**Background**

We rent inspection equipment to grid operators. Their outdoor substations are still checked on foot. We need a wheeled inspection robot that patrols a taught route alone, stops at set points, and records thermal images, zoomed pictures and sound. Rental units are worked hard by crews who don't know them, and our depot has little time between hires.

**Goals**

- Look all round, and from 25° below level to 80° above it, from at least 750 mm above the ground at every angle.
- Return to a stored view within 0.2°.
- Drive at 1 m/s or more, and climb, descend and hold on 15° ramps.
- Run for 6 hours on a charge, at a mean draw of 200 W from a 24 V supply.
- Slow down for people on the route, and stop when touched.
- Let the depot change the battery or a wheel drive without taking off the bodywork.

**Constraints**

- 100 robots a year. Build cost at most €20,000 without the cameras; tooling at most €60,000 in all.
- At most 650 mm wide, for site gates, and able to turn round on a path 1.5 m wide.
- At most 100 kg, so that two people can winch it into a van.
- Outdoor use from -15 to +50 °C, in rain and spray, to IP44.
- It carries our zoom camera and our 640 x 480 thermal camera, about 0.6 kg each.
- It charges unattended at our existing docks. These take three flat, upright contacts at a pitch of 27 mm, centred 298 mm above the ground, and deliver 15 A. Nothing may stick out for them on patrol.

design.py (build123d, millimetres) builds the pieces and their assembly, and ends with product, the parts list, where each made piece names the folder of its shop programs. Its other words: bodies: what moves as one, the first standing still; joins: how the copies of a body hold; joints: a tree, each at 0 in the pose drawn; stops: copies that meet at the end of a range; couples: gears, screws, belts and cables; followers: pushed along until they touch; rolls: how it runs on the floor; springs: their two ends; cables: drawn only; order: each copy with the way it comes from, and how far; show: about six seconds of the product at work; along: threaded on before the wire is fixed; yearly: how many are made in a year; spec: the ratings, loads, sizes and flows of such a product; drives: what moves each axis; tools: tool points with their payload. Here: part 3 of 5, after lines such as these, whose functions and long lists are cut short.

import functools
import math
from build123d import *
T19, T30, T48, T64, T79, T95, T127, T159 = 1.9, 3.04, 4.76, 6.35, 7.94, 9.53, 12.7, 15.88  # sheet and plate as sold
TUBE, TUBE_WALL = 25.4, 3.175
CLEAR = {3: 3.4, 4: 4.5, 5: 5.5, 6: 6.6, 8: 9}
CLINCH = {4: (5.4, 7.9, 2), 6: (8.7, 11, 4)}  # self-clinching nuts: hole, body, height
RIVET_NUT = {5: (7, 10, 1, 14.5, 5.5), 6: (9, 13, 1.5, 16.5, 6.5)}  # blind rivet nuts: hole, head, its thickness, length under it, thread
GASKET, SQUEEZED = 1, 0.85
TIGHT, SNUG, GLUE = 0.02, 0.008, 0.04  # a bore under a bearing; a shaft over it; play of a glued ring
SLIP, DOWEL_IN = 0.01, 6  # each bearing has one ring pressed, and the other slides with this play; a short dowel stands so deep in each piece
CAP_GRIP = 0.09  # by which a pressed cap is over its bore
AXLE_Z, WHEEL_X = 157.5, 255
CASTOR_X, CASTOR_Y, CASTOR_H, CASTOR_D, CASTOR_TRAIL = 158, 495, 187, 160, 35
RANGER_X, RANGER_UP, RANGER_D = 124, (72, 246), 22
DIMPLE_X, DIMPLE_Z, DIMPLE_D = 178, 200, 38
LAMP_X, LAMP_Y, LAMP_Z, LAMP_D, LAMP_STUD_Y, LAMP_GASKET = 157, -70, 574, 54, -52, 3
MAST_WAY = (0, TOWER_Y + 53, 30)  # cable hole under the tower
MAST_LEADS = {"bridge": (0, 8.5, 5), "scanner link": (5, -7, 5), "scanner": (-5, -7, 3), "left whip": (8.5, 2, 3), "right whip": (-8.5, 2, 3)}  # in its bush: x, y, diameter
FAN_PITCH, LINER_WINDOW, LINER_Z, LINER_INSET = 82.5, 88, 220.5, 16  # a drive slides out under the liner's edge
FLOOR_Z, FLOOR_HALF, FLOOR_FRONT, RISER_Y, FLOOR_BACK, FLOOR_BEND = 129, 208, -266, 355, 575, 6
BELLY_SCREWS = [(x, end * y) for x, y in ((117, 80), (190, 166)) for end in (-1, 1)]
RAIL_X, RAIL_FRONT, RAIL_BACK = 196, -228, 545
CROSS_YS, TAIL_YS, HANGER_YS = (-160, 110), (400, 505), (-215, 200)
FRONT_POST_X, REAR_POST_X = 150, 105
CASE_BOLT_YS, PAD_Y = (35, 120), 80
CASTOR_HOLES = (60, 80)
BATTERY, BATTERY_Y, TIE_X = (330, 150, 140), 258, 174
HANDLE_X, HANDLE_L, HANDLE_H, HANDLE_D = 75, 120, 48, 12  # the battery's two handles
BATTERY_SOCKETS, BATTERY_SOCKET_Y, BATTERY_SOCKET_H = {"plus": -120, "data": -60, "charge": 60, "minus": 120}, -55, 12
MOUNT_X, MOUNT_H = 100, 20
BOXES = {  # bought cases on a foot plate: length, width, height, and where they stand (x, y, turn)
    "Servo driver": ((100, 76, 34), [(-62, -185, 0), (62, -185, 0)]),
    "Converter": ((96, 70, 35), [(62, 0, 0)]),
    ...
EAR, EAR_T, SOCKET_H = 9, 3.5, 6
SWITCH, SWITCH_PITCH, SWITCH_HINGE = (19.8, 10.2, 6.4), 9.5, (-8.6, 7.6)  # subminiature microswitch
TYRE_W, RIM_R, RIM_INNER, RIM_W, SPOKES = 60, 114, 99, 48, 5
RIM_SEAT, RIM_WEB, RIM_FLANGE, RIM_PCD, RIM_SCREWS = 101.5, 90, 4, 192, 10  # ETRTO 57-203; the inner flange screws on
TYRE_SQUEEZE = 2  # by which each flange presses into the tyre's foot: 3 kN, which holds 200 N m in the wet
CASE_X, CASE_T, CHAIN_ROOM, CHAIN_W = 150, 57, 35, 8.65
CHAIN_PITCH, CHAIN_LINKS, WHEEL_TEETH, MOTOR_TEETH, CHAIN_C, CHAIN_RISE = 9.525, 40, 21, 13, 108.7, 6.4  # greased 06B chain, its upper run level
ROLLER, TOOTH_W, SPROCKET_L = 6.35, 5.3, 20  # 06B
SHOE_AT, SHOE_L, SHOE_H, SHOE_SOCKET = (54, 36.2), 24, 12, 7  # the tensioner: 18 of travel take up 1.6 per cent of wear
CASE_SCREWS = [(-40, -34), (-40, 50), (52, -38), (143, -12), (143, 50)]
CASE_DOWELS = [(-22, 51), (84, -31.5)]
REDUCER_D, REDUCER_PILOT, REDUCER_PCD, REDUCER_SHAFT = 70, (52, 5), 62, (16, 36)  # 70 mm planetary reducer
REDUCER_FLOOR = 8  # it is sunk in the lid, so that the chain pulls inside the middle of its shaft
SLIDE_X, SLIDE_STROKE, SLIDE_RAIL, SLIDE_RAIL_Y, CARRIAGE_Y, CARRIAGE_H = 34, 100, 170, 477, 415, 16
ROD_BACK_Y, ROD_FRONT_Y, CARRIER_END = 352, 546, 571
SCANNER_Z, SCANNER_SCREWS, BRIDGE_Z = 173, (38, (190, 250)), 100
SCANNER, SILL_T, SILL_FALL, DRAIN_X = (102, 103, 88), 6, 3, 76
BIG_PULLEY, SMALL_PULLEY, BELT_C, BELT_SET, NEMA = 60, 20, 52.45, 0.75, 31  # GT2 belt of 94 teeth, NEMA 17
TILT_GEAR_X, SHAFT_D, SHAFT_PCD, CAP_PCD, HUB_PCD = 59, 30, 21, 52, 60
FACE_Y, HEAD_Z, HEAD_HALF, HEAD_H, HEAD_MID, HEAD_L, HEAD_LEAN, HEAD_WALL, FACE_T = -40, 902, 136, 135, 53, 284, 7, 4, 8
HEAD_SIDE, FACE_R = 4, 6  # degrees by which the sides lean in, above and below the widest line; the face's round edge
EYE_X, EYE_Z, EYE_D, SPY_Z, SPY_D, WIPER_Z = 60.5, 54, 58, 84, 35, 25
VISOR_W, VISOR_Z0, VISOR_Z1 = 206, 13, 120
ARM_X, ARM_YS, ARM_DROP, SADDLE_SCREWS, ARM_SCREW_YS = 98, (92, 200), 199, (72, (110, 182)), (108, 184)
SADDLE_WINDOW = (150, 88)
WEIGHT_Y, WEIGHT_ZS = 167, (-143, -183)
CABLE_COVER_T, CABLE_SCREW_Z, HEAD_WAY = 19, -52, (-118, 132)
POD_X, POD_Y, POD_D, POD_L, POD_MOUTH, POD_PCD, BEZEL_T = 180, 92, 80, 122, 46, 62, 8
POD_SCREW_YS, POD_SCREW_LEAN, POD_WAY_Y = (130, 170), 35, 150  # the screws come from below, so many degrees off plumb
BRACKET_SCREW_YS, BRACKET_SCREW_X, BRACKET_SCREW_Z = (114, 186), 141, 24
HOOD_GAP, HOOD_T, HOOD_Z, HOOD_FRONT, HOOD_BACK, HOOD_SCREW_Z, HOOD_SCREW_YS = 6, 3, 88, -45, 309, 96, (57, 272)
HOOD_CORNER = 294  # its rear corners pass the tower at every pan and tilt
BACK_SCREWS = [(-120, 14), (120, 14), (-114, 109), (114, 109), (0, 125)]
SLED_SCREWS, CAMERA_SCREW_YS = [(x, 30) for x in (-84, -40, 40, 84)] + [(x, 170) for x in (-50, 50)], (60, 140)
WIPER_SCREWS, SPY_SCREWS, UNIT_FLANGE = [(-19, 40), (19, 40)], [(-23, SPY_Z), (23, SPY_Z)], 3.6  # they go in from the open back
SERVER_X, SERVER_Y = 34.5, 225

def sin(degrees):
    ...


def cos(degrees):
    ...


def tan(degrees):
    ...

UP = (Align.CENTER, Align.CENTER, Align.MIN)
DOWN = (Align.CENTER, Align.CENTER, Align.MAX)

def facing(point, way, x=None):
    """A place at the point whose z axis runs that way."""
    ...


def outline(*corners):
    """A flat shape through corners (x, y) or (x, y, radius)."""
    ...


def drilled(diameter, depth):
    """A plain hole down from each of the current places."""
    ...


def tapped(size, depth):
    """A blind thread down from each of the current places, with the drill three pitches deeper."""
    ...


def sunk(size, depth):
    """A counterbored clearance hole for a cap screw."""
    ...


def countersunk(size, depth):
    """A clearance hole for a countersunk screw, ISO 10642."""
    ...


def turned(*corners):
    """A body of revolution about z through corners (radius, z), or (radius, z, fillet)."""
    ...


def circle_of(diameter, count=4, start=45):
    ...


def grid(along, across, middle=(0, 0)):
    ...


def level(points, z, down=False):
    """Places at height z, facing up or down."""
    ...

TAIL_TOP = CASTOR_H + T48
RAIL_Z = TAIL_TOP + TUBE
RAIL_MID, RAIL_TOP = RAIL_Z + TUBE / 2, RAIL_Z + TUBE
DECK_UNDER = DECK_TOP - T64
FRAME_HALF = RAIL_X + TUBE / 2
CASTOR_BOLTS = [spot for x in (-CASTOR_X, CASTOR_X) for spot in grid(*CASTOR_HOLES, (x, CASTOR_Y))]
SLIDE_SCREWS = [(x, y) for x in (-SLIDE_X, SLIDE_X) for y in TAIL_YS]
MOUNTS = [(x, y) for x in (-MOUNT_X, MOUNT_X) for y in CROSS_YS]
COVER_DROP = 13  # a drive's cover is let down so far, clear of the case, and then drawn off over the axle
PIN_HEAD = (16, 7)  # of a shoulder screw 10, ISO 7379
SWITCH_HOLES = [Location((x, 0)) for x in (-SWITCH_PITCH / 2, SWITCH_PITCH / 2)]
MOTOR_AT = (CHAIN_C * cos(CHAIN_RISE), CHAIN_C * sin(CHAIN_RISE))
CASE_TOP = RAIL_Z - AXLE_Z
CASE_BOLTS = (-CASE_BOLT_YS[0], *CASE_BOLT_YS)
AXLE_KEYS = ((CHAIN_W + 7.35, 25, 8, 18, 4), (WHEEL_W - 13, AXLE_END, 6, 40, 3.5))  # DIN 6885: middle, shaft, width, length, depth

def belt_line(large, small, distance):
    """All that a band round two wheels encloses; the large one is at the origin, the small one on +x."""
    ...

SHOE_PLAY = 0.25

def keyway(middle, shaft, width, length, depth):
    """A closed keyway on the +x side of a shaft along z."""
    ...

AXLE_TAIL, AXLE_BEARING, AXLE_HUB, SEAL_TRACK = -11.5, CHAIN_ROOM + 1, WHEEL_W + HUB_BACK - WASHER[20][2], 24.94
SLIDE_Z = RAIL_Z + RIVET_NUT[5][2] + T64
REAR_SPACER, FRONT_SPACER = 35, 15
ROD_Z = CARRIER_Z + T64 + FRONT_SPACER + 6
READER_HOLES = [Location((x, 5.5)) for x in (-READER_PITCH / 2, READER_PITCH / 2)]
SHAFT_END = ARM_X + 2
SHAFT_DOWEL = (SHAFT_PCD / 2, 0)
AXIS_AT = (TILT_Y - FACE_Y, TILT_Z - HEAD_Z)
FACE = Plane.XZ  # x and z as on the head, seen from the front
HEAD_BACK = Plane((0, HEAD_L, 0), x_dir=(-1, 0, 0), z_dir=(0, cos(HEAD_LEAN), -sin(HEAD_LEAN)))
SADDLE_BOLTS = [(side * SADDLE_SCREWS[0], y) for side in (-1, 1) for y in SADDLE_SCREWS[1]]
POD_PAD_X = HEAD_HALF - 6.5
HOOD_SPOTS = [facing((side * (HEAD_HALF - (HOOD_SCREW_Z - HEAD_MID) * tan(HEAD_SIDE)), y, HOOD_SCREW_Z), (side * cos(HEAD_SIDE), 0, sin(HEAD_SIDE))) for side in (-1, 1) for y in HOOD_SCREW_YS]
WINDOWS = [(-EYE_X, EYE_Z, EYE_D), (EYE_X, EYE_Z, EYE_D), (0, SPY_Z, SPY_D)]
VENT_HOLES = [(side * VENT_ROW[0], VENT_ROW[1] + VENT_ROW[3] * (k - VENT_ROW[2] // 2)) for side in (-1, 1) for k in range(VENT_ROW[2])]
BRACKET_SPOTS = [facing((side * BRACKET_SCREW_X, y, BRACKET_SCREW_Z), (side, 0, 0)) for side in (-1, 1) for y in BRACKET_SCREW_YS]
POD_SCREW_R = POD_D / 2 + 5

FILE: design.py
def arm_shape():
    (front, back), end = ARM_YS, -ARM_DROP
    return outline((front, 0, 2), (front, -T127, 20), (WEIGHT_Y - 23, end, 22), (WEIGHT_Y + 23, end, 22), (back, -T127, 20), (back, 0, 2))


def weight_shape(gap=0):
    with BuildSketch(mode=Mode.PRIVATE) as shape:
        with Locations((WEIGHT_Y, sum(WEIGHT_ZS) / 2)):
            SlotOverall(62 - 2 * gap, 34 - 2 * gap, rotation=90)
    return shape.sketch


def make_left_arm():
    """Its x runs back along the head, its y up, its z outward from the inner face."""
    with BuildPart() as arm:
        with BuildSketch():
            add(arm_shape())
        extrude(amount=T127)
        with BuildSketch():
            add(weight_shape())
        extrude(amount=8, mode=Mode.SUBTRACT)
        with Locations(*level([AXIS_AT], 0, True)):
            drilled(SHAFT_D, SHAFT_END - ARM_X)
        with Locations(*level([(AXIS_AT[0], AXIS_AT[1] - SHAFT_DOWEL[0])], SHAFT_END - ARM_X, True)):
            drilled(4 + TIGHT, DOWEL_IN + 1)
        with Locations(*[(AXIS_AT[0] + y, AXIS_AT[1] + z) for y, z in circle_of(SHAFT_PCD)], *[(y, -T127 / 2) for y in ARM_SCREW_YS]):
            Hole(CLEAR[5] / 2)
        with Locations(*[(WEIGHT_Y, z) for z in WEIGHT_ZS]):
            Hole(CLEAR[4] / 2)
    return arm.part


def make_right_arm():
    with BuildPart() as arm:
        add(mirror(make_left_arm(), Plane.YZ, mode=Mode.PRIVATE))
        with Locations((-AXIS_AT[0], AXIS_AT[1])):  # the head's cable comes through here
            Hole(12 / 2)
        with Locations((-AXIS_AT[0], CABLE_SCREW_Z)):
            Hole(5 / 2)
    return arm.part


def make_balance_weight():
    with BuildPart() as weight:
        with BuildSketch():
            add(weight_shape(0.4))
        extrude(amount=T79)
        with Locations(*[(WEIGHT_Y, z) for z in WEIGHT_ZS]):
            Hole(4 / 2)
    return weight.part


def cable_cover_shape(inset=0):
    y, z = -AXIS_AT[0], AXIS_AT[1]
    top = 12 if inset else 0
    return outline((-ARM_YS[0] - 2 - inset, top), (-ARM_YS[1] + 2 + inset, top), (-ARM_YS[1] + 2 + inset, -T127, 20), (y - 27 + inset, z - 32 + inset, 25 - inset), (y + 27 - inset, z - 32 + inset, 25 - inset), (-ARM_YS[0] - 2 - inset, -T127, 20))


def cover_drain():
    """At the cover's lowest point."""
    with BuildSketch(mode=Mode.PRIVATE) as drain:
        with Locations((-AXIS_AT[0], AXIS_AT[1] - 30)):
            SlotOverall(20, 7, rotation=90)
    return drain.sketch


def make_cable_cover():
    with BuildPart() as cover:
        with BuildSketch():
            add(cable_cover_shape())
        extrude(amount=CABLE_COVER_T)
        with BuildSketch():
            add(cable_cover_shape(3.5))
            with Locations((-AXIS_AT[0], CABLE_SCREW_Z)):
                Circle(7, mode=Mode.SUBTRACT)
        extrude(amount=CABLE_COVER_T - 3, mode=Mode.SUBTRACT)
        extrude(cover_drain(), amount=3, mode=Mode.SUBTRACT)
        with Locations((-AXIS_AT[0], CABLE_SCREW_Z)):
            Hole(CLEAR[5] / 2)
    return cover.part


def make_saddle():
    with BuildPart() as saddle:
        with Locations((0, sum(ARM_YS) / 2)):
            Box(2 * ARM_X, ARM_YS[1] - ARM_YS[0], T127, align=DOWN)
        with BuildSketch():
            with Locations((0, sum(ARM_YS) / 2)):
                Ellipse(SADDLE_WINDOW[0] / 2, SADDLE_WINDOW[1] / 2)
        extrude(amount=-T127, mode=Mode.SUBTRACT)
        with Locations(*level(SADDLE_BOLTS, -T127, True)):
            sunk(6, T127)
        with Locations(*[facing((side * ARM_X, y, -T127 / 2), (side, 0, 0)) for side in (-1, 1) for y in ARM_SCREW_YS]):
            tapped(5, 10)
    return saddle.part


def head_section(grow=0):
    """Flat below, crowned above, widest at the pods' height."""
    low, high, eave = HEAD_HALF - HEAD_MID * tan(HEAD_SIDE), HEAD_HALF - (HEAD_H - 13 - HEAD_MID) * tan(HEAD_SIDE), HEAD_H - 13
    with BuildSketch(mode=Mode.PRIVATE) as section:
        with BuildLine():
            Polyline((-high, eave), (-HEAD_HALF, HEAD_MID), (-low, 0), (low, 0), (HEAD_HALF, HEAD_MID), (high, eave))
            ThreePointArc((high, eave), (0, HEAD_H), (-high, eave))
        make_face()
        fillet(section.vertices().group_by(Axis.Y)[-1], 24)
        fillet(section.vertices().group_by(Axis.Y)[0], 13)
        if grow:
            offset(amount=grow, kind=Kind.INTERSECTION)
    return section.sketch


def head_body(length):
    with BuildPart(mode=Mode.PRIVATE) as body:
        with BuildSketch(FACE):
            add(head_section())
        extrude(amount=-length)
        fillet(body.faces().sort_by(Axis.Y)[0].edges(), FACE_R)
    return body.part


def back_lugs():
    """Round the back's screws, running out into the wall."""
    with BuildSketch(mode=Mode.PRIVATE) as lugs:
        for x, z in BACK_SCREWS:
            out = Vector(x, 3 * (z - HEAD_MID)).normalized() * 12
            SlotCenterPoint((x + out.X / 2, z + out.Y / 2), (x, z), 14)
    return lugs.sketch


def head_room(length):
    """The hollow inside, open at the back: the shape of the sand core."""
    with BuildPart(mode=Mode.PRIVATE) as room:
        with BuildSketch(FACE.offset(-FACE_T)):
            add(head_section(-HEAD_WALL))
        extrude(amount=FACE_T - length)
        with BuildSketch(HEAD_BACK.offset(5)):
            add(back_lugs())
        extrude(amount=-19, mode=Mode.SUBTRACT)
        with Locations(*[(side * (POD_PAD_X + 5), POD_WAY_Y, HEAD_MID) for side in (-1, 1)]):  # flats for the pods' cable bushes
            Box(10, 16, 16, mode=Mode.SUBTRACT)
        with Locations(*BRACKET_SPOTS):  # bosses for the brackets' screws
            Cylinder(6, BRACKET_SCREW_X - POD_PAD_X + 3, align=DOWN, mode=Mode.SUBTRACT)
    return room.part


def visor_shape(gap=0):
    """A low arch with a notch round the wiper's hub."""
    half, low = VISOR_W / 2, VISOR_Z0
    with BuildSketch(mode=Mode.PRIVATE) as shape:
        with BuildLine():
            ThreePointArc((half, 50), (88.5, 86.5), (58, 109))
            ThreePointArc((58, 109), (0, VISOR_Z1), (-58, 109))
            ThreePointArc((-58, 109), (-88.5, 86.5), (-half, 50))
            FilletPolyline((-half, 50), (-half, low), (-45, low), radius=33)
            FilletPolyline((-45, low), (-22, low), (-10, WIPER_Z + 14), (10, WIPER_Z + 14), (22, low), (45, low), radius=10)
            FilletPolyline((45, low), (half, low), (half, 50), radius=33)
        make_face()
        if gap:
            offset(amount=-gap)
    return shape.sketch


def make_head_housing():
    with BuildPart() as housing:
        add(head_body(HEAD_L + 30))
        add(head_room(HEAD_L + 40), mode=Mode.SUBTRACT)
        split(bisect_by=HEAD_BACK, keep=Keep.BOTTOM)
        with BuildSketch(FACE):
            add(visor_shape())
        extrude(amount=-T30, mode=Mode.SUBTRACT)
        for x, z, size in WINDOWS:
            with Locations(FACE.location * Location((x, z))):
                drilled(size - 8, FACE_T)
        with Locations(FACE.location * Location((0, WIPER_Z))):
            drilled(12, 4)  # seal 6 x 12 x 4
            drilled(7, FACE_T)
        with Locations(*[FACE.location * Location((x, z, -T30)) for x, z in WIPER_SCREWS + SPY_SCREWS]):
            drilled(3, FACE_T - T30)
        with Locations(*[HEAD_BACK.location * Location(spot) for spot in BACK_SCREWS]):
            tapped(4, 8)
        for spots, size in ((SADDLE_BOLTS, CLEAR[6]), (SLED_SCREWS, CLEAR[4]), ([HEAD_WAY], 10), (VENT_HOLES, 3.5)):
            with Locations(*level(spots, 0, True)):
                drilled(size, 8)
        with Locations(*[facing((side * HEAD_HALF, POD_WAY_Y, HEAD_MID), (side, 0, 0)) for side in (-1, 1)]):
            drilled(8, 8)
        with Locations(*BRACKET_SPOTS):
            drilled(5, 16)
        with Locations(*HOOD_SPOTS):
            drilled(4, 6)
    return housing.part


def back_shape():
    with BuildSketch(mode=Mode.PRIVATE) as shape:
        with Locations((0, 0.5)):
            add(head_section())
    return shape.sketch


def make_head_back():
    with BuildPart() as back:
        with BuildSketch():
            add(back_shape())
        extrude(amount=T48)
        with Locations(*BACK_SCREWS):
            Hole(CLEAR[4] / 2)
    return back.part


def make_head_gasket():
    with BuildPart() as gasket:
        with BuildSketch():
            add(back_shape())
            with Locations((0, 0.5)):
                add(head_section(-6), mode=Mode.SUBTRACT)
            add(back_lugs())
            add(back_shape(), mode=Mode.INTERSECT)
        extrude(amount=GASKET)
        with Locations(*BACK_SCREWS):
            Hole(CLEAR[4] / 2)
    return gasket.part


def make_visor():
    with BuildPart() as visor:
        with BuildSketch():
            add(visor_shape(0.3))
        extrude(amount=T30)
        for x, z, size in WINDOWS:
            with Locations((x, z)):
                Hole(size / 2 + 0.5)
    return visor.part


def make_camera_sled():
    """Thick enough that the saddle's screws end 1.8 under the cameras.."""
    with BuildPart() as sled:
        with BuildSketch():
            right = [(31, 100, 8), (31, 16, 4), (95, 16, 6), (95, 196, 6), (40, 270, 6)]
            add(outline(*right, *[(-x, y, r) for x, y, r in reversed(right)]))
        extrude(amount=T79)
        for spots, size in ((SADDLE_BOLTS, 6), (SLED_SCREWS + [(-SERVER_X, SERVER_Y), (SERVER_X, SERVER_Y)], 4)):
            with Locations(*spots):
                Hole(size / 2)
        with Locations(*level([(side * EYE_X, y) for side in (-1, 1) for y in CAMERA_SCREW_YS], 0, True)):
            countersunk(4, T79)
    return sled.part


def hood_body(grow):
    """All that lies under the hood's face."""
    with BuildPart(mode=Mode.PRIVATE) as body:
        with BuildSketch(FACE.offset(20 - HOOD_FRONT)):
            add(head_section(HOOD_GAP + grow))
        extrude(amount=HOOD_FRONT - HOOD_BACK - 40)
        split(bisect_by=Plane.XY.offset(HOOD_Z - 8))
    return body.part


def hood_plan():
    with BuildSketch(mode=Mode.PRIVATE) as plan:
        with BuildLine():
            ThreePointArc((-119, HOOD_FRONT + 9), (0, HOOD_FRONT), (119, HOOD_FRONT + 9))
            for side in (-1, 1):
                Polyline((side * 119, HOOD_FRONT + 9), (side * 147, 60), (side * 147, HOOD_CORNER))
            ThreePointArc((-147, HOOD_CORNER), (0, HOOD_BACK), (147, HOOD_CORNER))
        make_face()
    return plan.sketch


def make_hood():
    with BuildPart() as hood:
        with Locations((0, 0, -0.2)):  # the sheet thins over the crown
            add(hood_body(HOOD_T))
        add(hood_body(0), mode=Mode.SUBTRACT)
        with BuildSketch(Plane.XY.offset(HOOD_Z)):
            add(hood_plan())
        extrude(amount=80, mode=Mode.INTERSECT)
        with Locations(*HOOD_SPOTS):
            Hole(CLEAR[4] / 2, 12)
    return hood.part


POD_SCREWS = [facing((POD_X - POD_SCREW_R * sin(POD_SCREW_LEAN), HEAD_MID - POD_SCREW_R * cos(POD_SCREW_LEAN), y - POD_WAY_Y), (-sin(POD_SCREW_LEAN), -cos(POD_SCREW_LEAN), 0)) for y in POD_SCREW_YS]


def make_pod_bracket():
    """Fills between the head's side and a pod; z runs along the pod, from the cable's way. It is screwed to the head from outside, and the pod then covers those screws."""
    with BuildPart() as bracket:
        with BuildSketch():
            add(outline((HEAD_HALF - 8, 14), (POD_X - 6, HEAD_MID - POD_D / 2 + 1), (POD_X, HEAD_MID + 12), (HEAD_HALF - 8, HEAD_MID + 12)))
            add(head_section(), mode=Mode.SUBTRACT)
            with Locations((POD_X, HEAD_MID)):
                Circle(POD_D / 2, mode=Mode.SUBTRACT)
            with Locations((POD_X - 16, 0)):
                Rectangle(40, 100, align=(Align.MIN, Align.MIN), mode=Mode.SUBTRACT)
        extrude(amount=46, both=True)
        with Locations(facing((POD_X, HEAD_MID, 0), (1, 0, 0))):
            Hole(8 / 2)
        with Locations(*[facing((BRACKET_SCREW_X, BRACKET_SCREW_Z, y - POD_WAY_Y), (1, 0, 0)) for y in BRACKET_SCREW_YS], *POD_SCREWS):
            drilled(CLEAR[5], 10)
            Cylinder(10.5 / 2, 25, align=UP, mode=Mode.SUBTRACT)
    return bracket.part


def pod_blank():
    """z runs forward to the bezel's seat at 0."""
    outer = POD_D / 2
    return turned((22.5, -4), (26.25, -4), (26.25, 0), (outer - 0.5, 0), (outer, -0.5), (outer, -POD_L), (outer - 4.5, -POD_L), (outer - 5, 0.5 - POD_L), (outer - 5, -12), (22.5, -12))


def make_pod():
    with BuildPart() as pod:
        add(pod_blank())
        with Locations(*circle_of(POD_PCD)):
            tapped(3, 8)
        for ys, size, turn in ((POD_SCREW_YS, 5, 90 - POD_SCREW_LEAN), ([POD_WAY_Y], 8, 0)):
            with Locations(*[Rot(0, 0, turn) * facing((POD_D / 2, 0, POD_Y + BEZEL_T - y), (1, 0, 0)) for y in ys]):
                drilled(size, 7)
    return pod.part


def make_lamp_pod():
    """The right one."""
    with BuildPart() as pod:
        add(mirror(make_pod(), Plane.XZ, mode=Mode.PRIVATE))
    return pod.part


def make_pod_cap():
    outer, spigot = POD_D / 2, (POD_D + CAP_GRIP) / 2 - 5
    return turned((spigot - 3, -6), (spigot - 0.5, -6), (spigot, -5), (spigot, 0), (outer, 0), (outer, 13, 10), (0, 13), (0, 7), (spigot - 3, 7))


def bezel_blank():
    return turned((POD_MOUTH / 2, 0), (POD_D / 2 - 0.5, 0), (POD_D / 2, 0.5), (POD_D / 2, BEZEL_T, 2), (POD_MOUTH / 2 + 1, BEZEL_T), (POD_MOUTH / 2, BEZEL_T - 1))


def make_pod_bezel():
    with BuildPart() as bezel:
        add(bezel_blank())
        with Locations(*level(circle_of(POD_PCD), BEZEL_T)):
            sunk(3, BEZEL_T)
    return bezel.part


def wiper_shape():
    with BuildSketch(mode=Mode.PRIVATE) as shape:
        Circle(10)
        add(outline((0, 3), (0, 9), (-102, 9, 2), (-102, 3, 2)))
        fillet(shape.vertices().filter_by(lambda v: -10.5 < v.X < -3 and 2.5 < v.Y < 9.5 and v.X < -4), 3.5)
    return shape.sketch


def make_wiper_arm():
    with BuildPart() as arm:
        with BuildSketch():
            add(wiper_shape())
        extrude(amount=T95)
        Hole(6 / 2)
        with Locations(facing((10, 0, T95 / 2), (1, 0, 0))):
            drilled(4, 10)
    return arm.part


def make_wiper_blade():
    with BuildPart() as blade:
        with BuildSketch():
            add(outline((-100, 0, 1), (-26, 0, 1), (-26, 13, 3), (-100, 13, 3)))
        extrude(amount=GASKET)
    return blade.part


# ================================================================ standard parts
def hexagon(across, height):
    with BuildSketch(mode=Mode.PRIVATE) as shape:
        RegularPolygon(across / 2, 6, major_radius=False)
    extrude(shape.sketch, amount=height)


def key_socket(across, top, depth):
    with BuildSketch(Plane.XY.offset(top), mode=Mode.PRIVATE) as shape:
        RegularPolygon(across / 2, 6, major_radius=False)
    extrude(shape.sketch, amount=-depth, mode=Mode.SUBTRACT)


def shank(size, length):
    return [(0, -length), (size / 2 - 0.4, -length), (size / 2, 0.4 - length)]


SPANNER = {2: 4, 3: 5.5, 4: 7, 5: 8, 6: 10, 8: 13}
NUT_H = {2: 1.6, 4: 3.2, 5: 4.7, 6: 5.2, 8: 6.8}


def make_cap_screw(size, length):
    head, key = {2: (3.8, 1.5), 3: (5.5, 2.5), 4: (7, 3), 5: (8.5, 4), 6: (10, 5), 8: (13, 6)}[size]
    with BuildPart() as screw:
        add(turned(*shank(size, length), (size / 2, 0), (head / 2, 0), (head / 2, 0.9 * size), (head / 2 - 0.1 * size, size), (0, size)))
        key_socket(key, size, 0.55 * size)
    return screw.part


def make_button_screw(size, length):
    head, key = {3: (5.7, 2), 4: (7.6, 2.5), 5: (9.5, 3), 6: (10.5, 4)}[size]
    high = 0.55 * size
    with BuildPart() as screw:
        add(turned(*shank(size, length), (size / 2, 0), (head / 2, 0), (head / 2, 0.15 * high), (0.42 * head, 0.6 * high), (0.62 * key, high), (0, high)))
        key_socket(key, high, 0.6 * high)
    return screw.part


def make_countersunk_screw(size, length):
    with BuildPart() as screw:
        add(turned(*shank(size, length), (size / 2, -0.62 * size), (1.12 * size, 0), (0, 0)))
        key_socket(size / 2 + 0.5, 0, 0.4 * size)
    return screw.part


def make_hexagon_bolt(size, length):
    with BuildPart() as bolt:
        add(turned(*shank(size, length), (size / 2, 0), (0, 0)))
        hexagon(SPANNER[size], 5.3)
    return bolt.part


def make_set_screw(size, length):
    with BuildPart() as screw:
        add(turned(*shank(size, length), (size / 2, 0), (0, 0)))
        key_socket(size / 2, 0, size / 2)
    return screw.part


def make_stud(size, length):
    return turned(*shank(size, length), (size / 2, -0.4), (size / 2 - 0.4, 0), (0, 0))


def make_nut(size, across=None, height=None):
    with BuildPart() as nut:
        hexagon(across or SPANNER[size], height or NUT_H[size])
        Hole(size / 2)
    return nut.part


def make_lock_nut(size):
    with BuildPart() as nut:
        hexagon(SPANNER[size], NUT_H[size])
        Cylinder(0.47 * SPANNER[size], {4: 5, 5: 6.2, 6: 7, 8: 9.2}[size], align=UP)
        Hole(size / 2)
    return nut.part


def make_clinch_nut(size):
    hole, body, height = CLINCH[size]
    return turned((size / 2, -0.9), (hole / 2, -0.9), (hole / 2, 0), (body / 2, 0), (body / 2, height), (size / 2, height))


def make_clinch_stud(size, length):
    return turned((0, 0), (size / 2, 0), (size / 2, length - 0.5), (size / 2 - 0.45, length), (0, length))

def make_rivet_nut(size):
    """Before its neck is folded behind the wall."""
    hole, head, thick, length, threaded = RIVET_NUT[size]
    neck = 0.4 * hole
    return turned((size / 2, -length), (hole / 2 - 0.4, -length), (hole / 2, 0.4 - length), (hole / 2, 0), (head / 2, 0), (head / 2, thick), (neck, thick), (neck, threaded - length), (size / 2, threaded - length))


def make_dome_nut(size):
    with BuildPart() as nut:
        hexagon(SPANNER[size], NUT_H[size])
        add(turned((0, 0), (6.25, 0), (6.25, 16, 6), (0, 16)))
        Cylinder(size / 2, 9.6, align=UP, mode=Mode.SUBTRACT)
    return nut.part


def make_ring(bore, outside, width):
    """A washer, spacer, window or bearing ring, standing on z = 0."""
    with BuildPart() as ring:
        Cylinder(outside / 2, width, align=UP)
        if bore:
            Hole(bore / 2)
    return ring.part


def make_dowel(length):
    return turned((0, 0), (1.6, 0), (2, 0.4), (2, length - 0.4), (1.6, length), (0, length))


def make_insert():
    return turned((2, -6), (2.5, -6), (2.5, 0), (2, 0))


def make_standoff(size, length, stud=0):
    """Tapped at the top; at the foot tapped too, or with a stud."""
    with BuildPart() as standoff:
        hexagon(SPANNER[size], length)
        with Locations((0, 0, length)):
            drilled(size, 2 * size)
        if stud:
            Cylinder(size / 2, stud, align=DOWN)
        else:
            Cylinder(size / 2, 2 * size, align=UP, mode=Mode.SUBTRACT)
    return standoff.part


def make_key(width, height, length):
    with BuildPart() as key:
        with BuildSketch():
            SlotOverall(length, width)
        extrude(amount=height)
    return key.part


def make_seal(shaft, bore, width):
    """A lip seal: its closed side on z = 0."""
    lip, rim = shaft / 2, bore / 2
    wall = (rim - lip) / 4
    return turned((lip + wall, 0), (rim, 0), (rim, width), (rim - wall, width), (rim - wall, 0.3 * width), (lip + 1.6 * wall, 0.3 * width), (lip + 1.6 * wall, 0.9 * width), (lip + wall, 0.9 * width), (lip, 0.7 * width), (lip + wall, 0.3 * width))


def make_shoulder_screw(size, length):
    head, top = PIN_HEAD[0] / 2, length + PIN_HEAD[1]
    with BuildPart() as screw:
        add(turned(*shank(8, 13), (4, -2.8), (3.1, -2.8), (3.1, 0), (size / 2, 0), (size / 2, length), (head, length), (head, top - 0.6), (head - 0.6, top), (0, top)))
        key_socket(5, top, 4.2)
    return screw.part


def make_shaft_nut():
    """GUK 30 x 1.5, with a nylon ring and four slots for a hook spanner."""
    with BuildPart() as nut:
        add(turned((15, 0), (19, 0), (22, 1), (22, 7), (19.3, 7), (19.3, 10.7, 1.5), (15, 10.7)))
        with PolarLocations(22, 4):
            Box(5, 5, 20, mode=Mode.SUBTRACT)
    return nut.part


def make_rubber_mount():
    return turned(*shank(6, 18), (3, 0), (10, 0), (10, 2), (9, MOUNT_H / 2), (10, MOUNT_H - 2), (10, MOUNT_H), (3, MOUNT_H), (3, MOUNT_H - 6), (0, MOUNT_H - 6))


# ================================================================ bought units of the base
def pitch_radius(teeth):
    return CHAIN_PITCH / 2 / sin(180 / teeth)


CHAIN_LEAN = math.degrees(math.asin((pitch_radius(WHEEL_TEETH) - pitch_radius(MOTOR_TEETH)) / CHAIN_C))
CHAIN_RUN = CHAIN_C * cos(CHAIN_LEAN) / CHAIN_PITCH  # in links


def make_sprocket(teeth, bore, hub, key):
    """The teeth lie about z = 0, with a gap, the keyway and the set screw on +x."""
    pitch, half = pitch_radius(teeth), TOOTH_W / 2
    with BuildPart() as sprocket:
        add(turned((bore / 2, -half), (pitch - 2, -half), (pitch + 2, 1 - half), (pitch + 2, half - 1), (pitch - 2, half), (hub / 2, half), (hub / 2, SPROCKET_L - half), (bore / 2, SPROCKET_L - half)))
        with BuildSketch(Plane.XY.offset(-half)):
            with PolarLocations(pitch, teeth):
                Circle(ROLLER / 2 + 0.05)
                Polygon((-1.4, -2.9), (2.6, -4.9), (2.6, 4.9), (-1.4, 2.9), align=None)
        extrude(amount=TOOTH_W, mode=Mode.SUBTRACT)
        Box(bore / 2 + key[1], key[0], 3 * SPROCKET_L, align=(Align.MIN, Align.CENTER, Align.CENTER), mode=Mode.SUBTRACT)
        with Locations(facing((hub / 2, 0, SPROCKET_L / 2), (1, 0, 0))):
            drilled(5, hub / 2)
    return sprocket.part


def chain_pins():
    """Clockwise, from the top of the wheel's sprocket."""
    large, small, wrap = pitch_radius(WHEEL_TEETH), pitch_radius(MOTOR_TEETH), MOTOR_TEETH * (0.5 - CHAIN_LEAN / 180)
    ray = lambda radius, angle: Vector(radius * cos(angle), radius * sin(angle))
    slack = CHAIN_LINKS - 2 * CHAIN_RUN - wrap - WHEEL_TEETH * (0.5 + CHAIN_LEAN / 180)  # the lower run is drawn straight
    pins = []
    for link in range(CHAIN_LINKS):
        if link < CHAIN_RUN:
            pins.append(ray(large, 90 - CHAIN_LEAN) + ray(link * CHAIN_PITCH, -CHAIN_LEAN))
        elif link < CHAIN_RUN + wrap:
            pins.append(Vector(CHAIN_C, 0) + ray(small, 90 - CHAIN_LEAN - (link - CHAIN_RUN) * 360 / MOTOR_TEETH))
        elif link < 2 * CHAIN_RUN + wrap + slack:
            pins.append(Vector(CHAIN_C, 0) + ray(small, CHAIN_LEAN - 90) - ray((link - CHAIN_RUN - wrap) * CHAIN_PITCH / (1 + slack / CHAIN_RUN), CHAIN_LEAN))
        else:
            pins.append(ray(large, CHAIN_LEAN - 90 - (link - 2 * CHAIN_RUN - wrap - slack) * 360 / WHEEL_TEETH))
    return pins


def make_chain():
    pins = chain_pins()
    links = [Location((a + b) / 2, math.degrees(math.atan2((b - a).Y, (b - a).X))) for a, b in zip(pins, pins[1:] + pins[:1])]
    with BuildPart() as chain:
        with Locations(*pins):
            Cylinder(ROLLER / 2, 5.72)
            Cylinder(3.28 / 2, 13.5)
        for places, z, thick in ((links[::2], 2.86, 1.4), (links[1::2], 4.32, 1.05)):
            with BuildSketch(Plane.XY.offset(z), Plane.XY.offset(-z - thick)):
                with Locations(*places):
                    SlotCenterToCenter(CHAIN_PITCH, 8.26)
            extrude(amount=thick)
    return chain.part


GEAR_MOTOR_L = 220
MOTOR_COLLAR = REDUCER_PILOT[1] + 1
MOTOR_KEY = (24.5, REDUCER_SHAFT[0], 5, 20, 3)  # DIN 6885: middle, shaft, width, length, depth


def make_gear_motor():
    """Reducer, motor, brake and encoder, one behind the other; its flange is at z = 0."""
    pilot, high, body = REDUCER_PILOT[0] / 2, REDUCER_PILOT[1], REDUCER_D / 2
    with BuildPart() as motor:
        add(turned((10.05, high), (pilot - 0.5, high), (pilot, high - 0.5), (pilot, 0), (body, 0), (body, -64), (27, -64), (27, -196), (25, -196), (25, -GEAR_MOTOR_L, 3), (0, -GEAR_MOTOR_L), (0, -8), (10.05, -8)))
        for top, length in ((-64, 16), (-80.5, 78), (-159, 37)):
            with BuildSketch(Plane.XY.offset(top)):
                RectangleRounded(60, 60, 9)
            extrude(amount=-length)
        with Locations(facing((-30, 0, -178), (-1, 0, 0))):  # socket for power, brake and encoder
            Cylinder(10, 10, align=UP)
        with Locations(*circle_of(REDUCER_PCD)):
            drilled(5, 10)
    return motor.part


def make_gear_motor_shaft():
    radius, end = REDUCER_SHAFT[0] / 2, REDUCER_SHAFT[1]
    with BuildPart() as shaft:
        add(turned((0, -7.9), (10, -7.9), (10, MOTOR_COLLAR), (radius, MOTOR_COLLAR), (radius, end - 0.5), (radius - 0.5, end), (0, end)))
        keyway(*MOTOR_KEY)
    return shaft.part


def make_tyre():
    """12.5 inch, solid, with two grooves and blocks on its shoulders; the rim's seat stretches it by 1 per cent, and the flanges squeeze its foot by 9."""
    half, seat_half = TYRE_W / 2, RIM_W / 2 - RIM_FLANGE + TYRE_SQUEEZE
    right = [(RIM_SEAT - 1, seat_half), (RIM_R, seat_half), (RIM_R + 0.2, RIM_W / 2), (RIM_R + 18, half, 30), (AXLE_Z - 5, half - 3, 9), (AXLE_Z, 9), (AXLE_Z - 2.5, 8.5), (AXLE_Z - 2.5, 6), (AXLE_Z, 5.5)]
    with BuildPart() as tyre:
        add(turned(*right, *[(c[0], -c[1], *c[2:]) for c in reversed(right)]))
        for side in (1, -1):
            with Locations((0, 0, side * (half - 6))):
                with PolarLocations(AXLE_Z - 3, 30, 3 * side):
                    Box(16, 4, 22, mode=Mode.SUBTRACT)
    return tyre.part


CASTOR_AXLE = (CASTOR_TRAIL, CASTOR_D / 2 - CASTOR_H)


def make_castor_plate():
    with BuildPart() as plate:
        with BuildSketch():
            RectangleRounded(85, 100, 10)
        extrude(amount=-4)
        add(turned((10.05, -4), (31, -4), (33, -11), (10.05, -11)))
        with Locations(*grid(*CASTOR_HOLES)):
            Hole(CLEAR[8] / 2)
    return plate.part


def make_castor_fork():
    y, z = CASTOR_AXLE
    with BuildPart() as fork:
        with BuildSketch(Plane.YZ):
            add(outline((-26, -16), (34, -16), (y + 14, -44, 30), (y + 14, z - 14, 13), (y - 30, z - 14, 20), (-26, -76, 30)))
        extrude(amount=28, both=True)
        with Locations((0, 0, -21)):
            Box(48, 200, 200, align=DOWN, mode=Mode.SUBTRACT)
        add(turned((0, -4.2), (10, -4.2), (10, -11.1), (33, -11.1), (36, -14), (36, -21), (0, -21)))
        with Locations(facing((0, y, z), (1, 0, 0))):
            Cylinder(9, 68)
            Cylinder(9, 48, mode=Mode.SUBTRACT)
            Cylinder(6, 48)
    return fork.part


def make_castor_wheel():
    rim = CASTOR_D / 2 - 18
    with BuildPart() as wheel:
        add(turned((6.05, -23.9), (16, -23.9), (18, -3), (rim - 5, -3), (rim - 4, -17), (rim, -17), (rim, 17), (rim - 4, 17), (rim - 5, 3), (18, 3), (16, 23.9), (6.05, 23.9)))
        with PolarLocations((rim + 12) / 2, 8):
            Box(rim - 16, 4, 28)
    return wheel.part


def make_castor_tyre():
    outer = CASTOR_D / 2
    return turned((outer - 18, -19), (outer, -19, 13), (outer, 19, 13), (outer - 18, 19))


def make_battery():
    with BuildPart() as battery:
        Box(*BATTERY, align=UP)
        fillet(battery.edges().filter_by(Axis.Z), 6)
        with Locations(*[(x, BATTERY_SOCKET_Y, BATTERY[2]) for x in BATTERY_SOCKETS.values()]):  # keyed sockets
            Cylinder(11, BATTERY_SOCKET_H, align=UP)
        reach, rise = (HANDLE_L - HANDLE_D) / 2, HANDLE_H - HANDLE_D / 2
        for x in (-HANDLE_X, HANDLE_X):
            with BuildLine(Plane.XZ) as bow:
                FilletPolyline((x - reach, BATTERY[2]), (x - reach, BATTERY[2] + rise), (x + reach, BATTERY[2] + rise), (x + reach, BATTERY[2]), radius=14)
            with BuildSketch(Plane((x - reach, 0, BATTERY[2]))):
                Circle(HANDLE_D / 2)
            sweep(path=bow.line)
    return battery.part


def make_box(name):
    """A bought case on a foot plate with two ears; its sockets look up."""
    length, width, height = BOXES[name][0]
    with BuildPart() as box:
        Box(length, width, height, align=UP)
        fillet(box.edges().filter_by(Axis.Z), 3)
        with BuildSketch():
            RectangleRounded(length + 2 * EAR, 20, 3)
        extrude(amount=EAR_T)
        with Locations((0, 0, height)):
            Box(length - 16, 14, SOCKET_H, align=UP)
        with Locations((-(length + EAR) / 2, 0), ((length + EAR) / 2, 0)):
            Hole(CLEAR[4] / 2)
    return box.part


SWITCH_FOOT = -2.9
SWITCH_PIVOT = Location((*SWITCH_HINGE, SWITCH[2] / 2))


def make_switch_case():
    with BuildPart() as case:
        with Locations((0, SWITCH_FOOT)):
            Box(*SWITCH, align=(Align.CENTER, Align.MIN, Align.MIN))
        with Locations(*SWITCH_HOLES):
            Hole(2.35 / 2)
        with Locations(SWITCH_PIVOT):
            Cylinder(0.65, 3.8, mode=Mode.SUBTRACT)
    return case.part


def make_switch_lever():
    with BuildPart() as lever:
        with Locations(SWITCH_PIVOT * Rot(0, 0, 12.5)):
            Cylinder(0.6, 3.6)
            Box(16, 0.3, 3.6, align=(Align.MIN, Align.CENTER, Align.CENTER))
            with Locations((16, 2, 0)):
                Box(2, 4.3, 3.6)
            with Locations((16, 3.4, 0)):
                Cylinder(2.4, 3)
    return lever.part


def rail_section(play=0):
    right = [(7.5 + play, -play), (7.5 + play, 4.5), (6.3 + play, 5.8), (6.3 + play, 6.8), (7.5 + play, 8), (7.5 + play, 10 + play)]
    return outline(*right, *[(-x, z) for x, z in reversed(right)])


def make_rail():
    with BuildPart() as rail:
        with BuildSketch(Plane.XZ):
            add(rail_section())
        extrude(amount=SLIDE_RAIL / 2, both=True)
        with Locations(*level([(0, 40 * k) for k in (-1.5, -0.5, 0.5, 1.5)], 10)):
            drilled(3.5, 10)
            drilled(6, 4.5)
    return rail.part


def make_carriage():
    with BuildPart() as carriage:
        with Locations((0, 0, CARRIAGE_H)):
            Box(32, 42, 12, align=DOWN)
        with BuildSketch(Plane.XZ):
            add(rail_section(0.05))
        extrude(amount=21, both=True, mode=Mode.SUBTRACT)
        with Locations(*level(grid(25, 20), CARRIAGE_H)):
            drilled(3, 4)
    return carriage.part


ROD_L = ROD_FRONT_Y - ROD_BACK_Y
REAR_EYE = 2 * (ROD_Z - SLIDE_Z - REAR_SPACER)


def make_actuator():
    """Its rear pin stands at the origin, and it pushes along y."""
    with BuildPart() as actuator:
        with Locations(facing((0, 9, 0), (0, 1, 0))):
            add(turned((0, 0), (14, 0), (14, 58), (11, 60), (11, ROD_L - 22), (7.05, ROD_L - 22), (7.05, 60), (0, 60)))
        with BuildSketch(Plane.XY.offset(-REAR_EYE / 2)):
            with Locations((0, 4)):
                SlotOverall(24, 16, rotation=90)
        extrude(amount=REAR_EYE)
        Hole(6.2 / 2)
    return actuator.part


def make_actuator_rod():
    with BuildPart() as rod:
        with Locations(facing((0, 69, 0), (0, 1, 0))):
            Cylinder(7, ROD_L - 69 + 8, align=UP)
        with Locations((0, ROD_L)):
            with Locations((0, 0, 8), (0, 0, -8)):
                Box(16, 20, 4, mode=Mode.SUBTRACT)
            Hole(6.2 / 2)
    return rod.part


def make_scanner():
    """Its back lies on y = 0."""
    with BuildPart() as scanner:
        with BuildSketch():
            RectangleRounded(*SCANNER[:2], 6, align=(Align.CENTER, Align.MIN))
        extrude(amount=SCANNER[2])
        with Locations((0, 55, SCANNER[2])):
            add(turned((0, 0), (42, 0), (47, 58), (49, 58), (49, 70, 4), (0, 70)))
        with Locations(*[facing((side * SCANNER_SCREWS[0], 0, z - SCANNER_Z), (0, -1, 0)) for side in (-1, 1) for z in SCANNER_SCREWS[1]]):
            drilled(4, 8)
    return scanner.part


def vent_flange():
    with BuildPart(mode=Mode.PRIVATE) as flange:
        with BuildSketch():
            RectangleRounded(92, 92, 5)
        extrude(amount=EAR_T)
        with Locations(*grid(FAN_PITCH, FAN_PITCH)):
            Hole(CLEAR[4] / 2)
    return flange.part


def make_fan():
    with BuildPart() as fan:
        add(vent_flange())
        Cylinder(46, 25, align=UP)
        Hole(44)
        Cylinder(17, 25, align=UP)
        with Locations((0, 0, 1.5)):
            with PolarLocations(30, 4):
                Box(30, 4, 3)
        with Locations((0, 0, 14)):
            with PolarLocations(28, 7):
                Box(27, 22, 1.2, rotation=(40, 0, 0))
    return fan.part


def make_loudspeaker():
    with BuildPart() as speaker:
        add(vent_flange())
        add(turned((0, 0), (43, 0), (43, 6), (22, 24), (27, 24), (27, 38), (0, 38)))
        add(turned((0, 9), (10, 14), (40, 0), (0, 0)), mode=Mode.SUBTRACT)
    return speaker.part


def make_ranger():
    return turned((0, -18), (RANGER_D / 2 - 1, -18), (RANGER_D / 2 - 0.1, -17), (RANGER_D / 2 - 0.1, 0), (16, 0), (15, 2.5), (8.5, 2.5), (8, 1), (7, 1), (7, 2), (0, 2))


def make_low_ranger():
    return turned((0, -18), (RANGER_D / 2 - 1, -18), (RANGER_D / 2 - 0.1, -17), (RANGER_D / 2 - 0.1, 0), (DIMPLE_D / 2 - 0.7, 0), (DIMPLE_D / 2 - 1.2, 1.5), (0, 1.5))


def make_beacon():
    with BuildPart() as beacon:
        add(turned((0, 0), (LAMP_D / 2 - 1, 0), (LAMP_D / 2 - 1, 27, 23), (0, 27)))
        with Locations((0, LAMP_STUD_Y - LAMP_Y)):
            Cylinder(6, 20, align=DOWN)
    return beacon.part


def make_whip_aerial():
    return turned((0, -14), (6, -14), (6, 0), (10, 0), (10, 22), (8.5, 22), (8.5, 40), (3, 62), (1.5, 62), (1.5, 104), (3, 106), (3, 126), (1.5, 128), (1.5, 186), (3, 188), (3, 208), (1.5, 210), (1.5, 254), (2.5, 254), (2.5, 262), (0, 262))


def make_stub_aerial():
    """On an elbow; the rod runs along y."""
    with BuildPart() as aerial:
        add(turned((0, -11), (3, -11), (3, 0), (5, 0), (5, 12), (0, 12)))
        with Locations(facing((0, -18, 12), (0, 1, 0))):
            add(turned((0, 0), (6, 0, 2), (6, 40), (4, 166, 3), (0, 166)))
    return aerial.part


def switch_body():
    """For a 22.3 panel hole."""
    return turned((0, -47), (10, -47), (10, -13), (11, -13), (11, 0), (14.75, 0), (14.75, 11), (0, 11))


def make_stop_button():
    with BuildPart() as button:
        add(switch_body())
        add(turned((0, 11), (9, 11), (9, 20), (20, 20), (20, 34, 9), (0, 34)))
    return button.part


def make_brake_release():
    with BuildPart() as switch:
        add(switch_body())
        with Locations((0, 0, 11)):
            Cylinder(10, 8, align=UP)
    return switch.part


def make_main_switch():
    with BuildPart() as switch:
        add(switch_body())
        with Locations((0, 0, 11)):
            Box(8, 28, 16, align=UP)
    return switch.part


# ================================================================ bought units of pedestal and head
PULLEY_HUB, PULLEY_L, BELT_W, BELT_LAND = 7, 16, 6, 0.254  # GT2


def pulley_radius(teeth):
    return teeth / math.pi - BELT_LAND


def make_pulley(teeth, bore, hub):
    tip = pulley_radius(teeth)
    with BuildPart() as pulley:
        add(turned((bore / 2, 0), (hub / 2, 0), (hub / 2, PULLEY_HUB - 0.1), (tip + 2.1, PULLEY_HUB), (tip + 2.1, PULLEY_HUB + 1), (tip, PULLEY_HUB + 1), (tip, PULLEY_L - 1), (tip + 2.1, PULLEY_L - 1), (tip + 2.1, PULLEY_L), (bore / 2, PULLEY_L)))
        with BuildSketch(Plane.XY.offset(PULLEY_HUB + 1)):
            with PolarLocations(tip - 0.2, teeth):
                Circle(0.56)
        extrude(amount=BELT_W + 1, mode=Mode.SUBTRACT)
        with Locations(facing((hub / 2, 0, PULLEY_HUB / 2), (1, 0, 0))):
            drilled(3, hub / 2)
    return pulley.part


def make_belt():
    large, small = pulley_radius(BIG_PULLEY), pulley_radius(SMALL_PULLEY)
    with BuildPart() as belt:
        with BuildSketch():
            add(belt_line(large + 0.7, small + 0.7, BELT_C))
            add(belt_line(large, small, BELT_C), mode=Mode.SUBTRACT)
        extrude(amount=BELT_W / 2, both=True)
    return belt.part


def make_stepper():
    with BuildPart() as motor:
        Box(42.3, 42.3, 48, align=DOWN)
        chamfer(motor.edges().filter_by(Axis.Z), 4.5)
        Cylinder(11, 2, align=UP)
        with Locations((0, 0, 2)):
            drilled(5.1, 9)
        with Locations(*grid(NEMA, NEMA)):
            drilled(3, 5)
        with Locations((0, 21.15, -40)):  # its socket
            Box(14, 4, 8, align=(Align.CENTER, Align.MIN, Align.CENTER))
    return motor.part


def d_shaft(diameter, start, end, flat):
    """With a flat on +x over its last stretch."""
    with BuildPart(mode=Mode.PRIVATE) as shaft:
        add(turned((0, start), (diameter / 2, start), (diameter / 2, end - 0.3), (diameter / 2 - 0.3, end), (0, end)))
        with Locations((diameter / 2 - 0.5, 0, end)):
            Box(2, diameter, flat, align=(Align.MIN, Align.CENTER, Align.MAX), mode=Mode.SUBTRACT)
    return shaft.part


def make_stepper_shaft():
    return d_shaft(5, -6.9, 24, 15)


def make_encoder_reader():
    """The edge at y = 0 faces the ring."""
    with BuildPart() as reader:
        Box(24, 14, 8, align=(Align.CENTER, Align.MIN, Align.MIN))
        with Locations(*READER_HOLES):
            Hole(3 / 2)
    return reader.part


def make_slip_ring():
    return turned((0, -24), (6.2, -24), (6.2, 0), (8, 0), (8, 2), (2.5, 2), (2.5, 5), (0, 5))


def make_camera(width, height, lens):
    """It stands on the sled, and looks toward -y."""
    with BuildPart() as camera:
        with Locations((0, 44)):
            Box(width, 120, height, align=(Align.CENTER, Align.MIN, Align.MIN))
        fillet(camera.edges().filter_by(Axis.Y), 4)
        with Locations(facing((0, 44, EYE_Z - HEAD_WALL - T79), (0, -1, 0))):
            add(turned((0, 0), (lens / 2, 0), (lens / 2, 34), (lens / 2 - 3, 34), (lens / 2 - 4, 30), (0, 33)))
        with Locations(*level([(0, y) for y in CAMERA_SCREW_YS], 0, True)):
            drilled(4, 10)
    return camera.part


def make_wide_camera():
    """Its flange is at z = 0, behind the face."""
    with BuildPart() as camera:
        with BuildSketch():
            RectangleRounded(54, 34, 4)
        extrude(amount=-UNIT_FLANGE)
        with BuildSketch():
            RectangleRounded(36, 34, 4)
        extrude(amount=-26)
        add(turned((0, 0), (9, 0), (9, 4), (6, 4), (5, 2), (0, 3)))
        with Locations(*[(x, z - SPY_Z) for x, z in SPY_SCREWS]):
            drilled(CLEAR[3], UNIT_FLANGE)
    return camera.part


def make_wiper_motor():
    with BuildPart() as motor:
        for width, length in ((48, UNIT_FLANGE), (30, 22)):
            with BuildSketch():
                with Locations((0, 5)):
                    RectangleRounded(width, 32, 5)
            extrude(amount=-length)
        with Locations((0, 7, -22)):
            Cylinder(12.2, 34, align=DOWN)
        drilled(6.1, 8)
        with Locations(*[(x, z - WIPER_Z) for x, z in WIPER_SCREWS]):
            drilled(CLEAR[3], UNIT_FLANGE)
    return motor.part


WIPER_END = FACE_T + 13


def make_wiper_shaft():
    with BuildPart() as shaft:
        add(d_shaft(6, -7.9, WIPER_END, 10))
        with Locations((0, 0, WIPER_END)):
            drilled(3, 7)
    return shaft.part


def make_grommet():
    return turned((2, -1.5), (6.5, -1.5), (6.5, 0), (5, 0), (5, HEAD_WALL), (5.6, HEAD_WALL), (4.8, HEAD_WALL + 1.5), (2, HEAD_WALL + 1.5))


def make_cable_bush():
    return turned((2.2, -16), (4, -16), (4, 0), (5.5, 0), (5.5, 1.5), (2.2, 1.5))


def make_mast_bush():
    """It grips each lead, and stands above the drains of the tower's foot."""
    way = MAST_WAY[2] / 2
    with BuildPart() as bush:
        add(turned((0, -18), (way, -18), (way, 0), (way + 3, 0), (way + 3, 2), (way - 1, 10), (0, 10)))
        for x, y, size in MAST_LEADS.values():
            with Locations((x, y)):
                Hole(size / 2)
    return bush.part


def make_vent_membrane():
    with BuildPart() as patch:
        with BuildSketch():
            SlotOverall(50, 9)
        extrude(amount=0.3)
    return patch.part


def make_lamp():
    return turned((0, -40), (22, -40), (22, -4), (26, -4), (26, 0), (20, 0), (8, -12), (4, -12), (4, -8, 3), (0, -8))


def make_microphone():
    return turned((0, -40), (12, -40), (12, -16), (22, -12), (22, -4), (26, -4), (26, 0), (19, 0), (18, -3), (0, -3))


# ================================================================ where everything goes, in the order of assembly
PLACES, BODIES, JOINS = {}, {"base": []}, []
HERE = Location()
X, Y, Z = Vector(1, 0, 0), Vector(0, 1, 0), Vector(0, 0, 1)
FLIP = Rot(180, 0, 0)


def rounded(vector):
    return [round(v, 4) + 0 for v in vector]


def way_of(place, way=Z):
    """A direction of that place, on the robot."""
    return (place * Pos(way)).position - place.position


class Bench:
    """A sub-assembly: its place on the robot, the body that carries it, and its steps."""

    def __init__(self, name, frame=HERE, body="base"):
        self.name, self.frame, self.body, self.steps = name, frame, body, []

    def copy(self, piece, place=HERE, body=None):
        PLACES.setdefault(piece, []).append(self.frame * place)
        name = f"{piece}-{len(PLACES[piece])}"
        BODIES.setdefault(body or self.body, []).append(name)
        return name

    def step(self, copies, way, travel=300):
        """The way is a direction of the bench, a list of moves, or a word for what is laid in place."""
        if not self.steps:
            self.steps.append({"put": copies})
        elif isinstance(way, str):
            self.steps.append({"put": copies, "in_place": way})
        elif isinstance(way, list):
            self.steps.append({"put": copies, "path": [rounded(way_of(self.frame, move)) for move in way]})
        else:
            self.steps.append({"put": copies, "from": rounded(way_of(self.frame, way)), "travel": travel})

    def put(self, piece, *places, way=None, travel=300, body=None, **joined):
        """Each copy comes in along its own z, unless a way is given; weld=, press= or glue= name what it is joined to."""
        steps = {}
        for place in places or [HERE]:
            name = self.copy(piece, place, body)
            steps.setdefault(tuple(rounded(way_of(place))) if way is None else 0, []).append(name)
            JOINS.extend([name, other, how] for how, other in joined.items())
        for own, copies in steps.items():
            self.step(copies, Vector(own) if way is None else way, travel)
        return name

    def screws(self, name, places, body=None):
        self.put(name, *places, travel=int(name.split("x")[-1]) + 20, body=body)

    def clinch(self, size, places, sheet, depth):
        """Nuts pressed into the sheet from behind, that far under each screw's place."""
        self.put(f"Clinch nut M{size}", *[place * Pos(0, 0, -depth) * FLIP for place in places], travel=10, press=sheet)

    def unit(self, parts, way, travel=300):
        """The parts (piece, place, body) of one bought unit go in together."""
        copies = [self.copy(*part) for part in parts]
        self.step(copies, way, travel)
        return copies

    def bearing(self, size, place, inner, outer, way):
        """Inner and outer: the body of each ring, and for the pressed one the copy that it is pressed on; the other slides."""
        rings = self.unit([(f"Bearing {size} inner ring", place, inner[0]), (f"Bearing {size} outer ring", place, outer[0])], way)
        JOINS.extend([ring, seat_of, "press"] for ring, (_, *seats) in zip(rings, (inner, outer)) for seat_of in seats)

    def take(self, other, way, travel=400):
        first = not self.steps
        self.steps.append({"group": other.name, "steps": other.steps})
        if first:
            self.steps.append({"put": ["@" + other.name]})
        else:
            self.step(["@" + other.name], way, travel)


def key_place(middle, shaft, width, length, depth):
    return facing((shaft / 2 - depth, 0, middle), X, Z)


def raised(places, height):
    return [place * Pos(0, 0, height) for place in places]


ROBOT = Bench("robot")
SIDES = {"left": 1, "right": -1}


# ---------------------------------------------------------------- welded frame
BATTERY_TIES = [(x, BATTERY_Y) for x in (-TIE_X, TIE_X)]


def rail_places(side):
    return [facing((side * FRAME_HALF, y, RAIL_MID), side * X) for y in (-PAD_Y, PAD_Y)]


def lay_frame():
    along, across = lambda *point: facing(point, Y, -X), lambda *point: facing(point, X, Y)
    pan = ROBOT.put("Floor pan")
    ROBOT.put("Clinch stud M8x20", *level(CASTOR_BOLTS, TAIL_TOP, True), way=Z, travel=30, press=pan)
    hangers = [ROBOT.put("Hanger", Pos(side * RAIL_X, y, (FLOOR_Z + RAIL_Z) / 2), weld=pan) for side in (1, -1) for y in HANGER_YS]
    tails = [ROBOT.put("Tail tube", across(0, y, TAIL_TOP + TUBE / 2), way=Z, weld=pan) for y in TAIL_YS]
    rails = [ROBOT.put("Side rail", along(side * RAIL_X, (RAIL_FRONT + RAIL_BACK) / 2, RAIL_MID), way=Z) for side in (1, -1)]
    JOINS.extend([rail, other, "weld"] for rail, own in zip(rails, (hangers[:2], hangers[2:])) for other in own + tails)
    for side, rail in zip((1, -1), rails):
        ROBOT.put("Splash guard", facing((side * (RAIL_X + TUBE / 2) - T19 * (side < 0), 0, 0), X, Y), way=side * X, weld=rail)
    guard = ROBOT.put("Nose guard", way=-Y, weld=pan)
    JOINS.extend([guard, rail, "weld"] for rail in rails)
    ROBOT.put("Battery tray", Pos(0, BATTERY_Y, FLOOR_Z), weld=pan)
    crosses = [ROBOT.put("Cross tube", across(0, y, RAIL_MID), way=Z) for y in CROSS_YS]
    JOINS.extend([cross, rail, "weld"] for cross in crosses for rail in rails)
    posts = [ROBOT.put("Front post", Pos(side * FRONT_POST_X, CROSS_YS[1], (RAIL_TOP + DECK_UNDER) / 2), weld=crosses[1]) for side in (1, -1)]
    posts += [ROBOT.put("Rear post", Pos(side * REAR_POST_X, TAIL_YS[0], (RAIL_Z + DECK_UNDER) / 2), weld=tails[0]) for side in (1, -1)]
    deck = ROBOT.put("Deck plate", Pos(0, 0, DECK_UNDER))
    JOINS.extend([deck, post, "weld"] for post in posts)
    ROBOT.clinch(6, level(BATTERY_TIES, FLOOR_Z), pan, T48)
    ROBOT.put("Stud M6x165", *level(BATTERY_TIES, FLOOR_Z - T48 - CLINCH[6][2] + 165), travel=40)
    for size, tubes, spots, ys, z in ((6, crosses, MOUNTS, CROSS_YS, RAIL_TOP), (5, tails, SLIDE_SCREWS, TAIL_YS, RAIL_Z)):
        for piece, at in zip(tubes, ys):
            ROBOT.put(f"Rivet nut M{size}", *level([(x, y) for x, y in spots if y == at], z), travel=20, crimp=piece)
    for side, rail in zip((1, -1), rails):
        ROBOT.put("Rivet nut M5", *rail_places(side), travel=20, crimp=rail)


# ---------------------------------------------------------------- wheel drives and castors
def case_frame(side):
    return facing((side * CASE_X, 0, AXLE_Z), side * X, side * Y)


AXLE_TURN = Rot(0, 0, CHAIN_RISE + 90 - CHAIN_LEAN)
MOTOR_PLACE = Pos(*MOTOR_AT, -REDUCER_FLOOR)
MOTOR_TURN = MOTOR_PLACE * Rot(0, 0, CHAIN_RISE + 90 - CHAIN_LEAN + CHAIN_RUN % 1 * 360 / MOTOR_TEETH)


def lay_drive(hand, side):
    frame, wheel, rotor = case_frame(side), f"{hand} wheel", f"{hand} motor"
    shaft = Bench(f"{hand} axle", frame * AXLE_TURN, wheel)
    axle = shaft.put("Axle")
    shaft.put("Key 8x7x18", key_place(*AXLE_KEYS[0]))
    shaft.put("Wheel sprocket", Pos(0, 0, CHAIN_W), way=-Z)
    shaft.screws("Set screw M5x5", [facing((AXLE_KEYS[0][1] / 2 + 3 + 5, 0, CHAIN_W + SPROCKET_L / 2), X)])
    shaft.put("Axle shim", way=-Z)
    shaft.bearing(6004, Pos(0, 0, -12), (wheel, axle), ("base",), -Z)
    shaft.bearing(6005, Pos(0, 0, AXLE_BEARING), (wheel, axle), ("base",), Z)

    drive = Bench(f"{hand} drive", frame)
    lid = drive.put("Case lid")
    drive.put("Dowel 4x20", *level(CASE_DOWELS, -12), press=lid)
    drive.unit([("Gear motor", MOTOR_PLACE, "base"), ("Gear motor shaft", MOTOR_TURN, rotor)], -Z)
    drive.screws("Countersunk screw M5x16", [Pos(*MOTOR_AT) * place for place in level(circle_of(REDUCER_PCD), 0)])
    drive.put("Sprocket spacer", MOTOR_TURN * Pos(0, 0, MOTOR_COLLAR), body=rotor)
    drive.put("Key 5x5x20", MOTOR_TURN * key_place(*MOTOR_KEY), way=[way_of(MOTOR_TURN, 3.5 * X), 100 * Z], body=rotor)
    sprocket = MOTOR_TURN * Pos(0, 0, REDUCER_FLOOR + CHAIN_W)
    drive.put("Motor sprocket", sprocket, way=Z, body=rotor)
    drive.screws("Set screw M5x5", [sprocket * facing((MOTOR_KEY[1] / 2 + 2 + 5, 0, SPROCKET_L / 2), X)], rotor)
    drive.take(shaft, Z)
    drive.put("Chain", Rot(0, 0, CHAIN_RISE) * Pos(0, 0, CHAIN_W), way="opened")

    housing = Bench(f"{hand} case", frame)
    case = housing.put("Chain case")
    housing.put("Chain shoe", Pos(*SHOE_AT, SHOE_PLAY), way=-Z)
    housing.put("Seal 25x40x7", Pos(0, 0, CASE_T) * FLIP, way=Z, press=case)
    drive.take(housing, Z)
    drive.screws("Cap screw M5x25", level(CASE_SCREWS, -T159, True))
    ROBOT.take(drive, side * X)
    ROBOT.screws("Cap screw M8x16", level([(side * RAIL_X, side * u) for u in CASE_BOLTS], RAIL_Z + TUBE_WALL))
    ROBOT.screws("Set screw M8x40", [frame * facing((SHOE_AT[0], SHOE_AT[1] + SHOE_H - SHOE_SOCKET + 40, CHAIN_W), Y)])
    ROBOT.put("Thin nut M8", frame * facing((SHOE_AT[0], CASE_TOP, CHAIN_W), Y), travel=40)


def lay_drive_cover(side):
    turn = Rot(0, 0, 90 - side * 90)
    ROBOT.put("Drive cover", turn, way=[-COVER_DROP * Z, side * 300 * X])
    ROBOT.screws("Button screw M4x6", [turn * place for place in level(BELLY_SCREWS, FLOOR_Z - T48 - T19, True)])
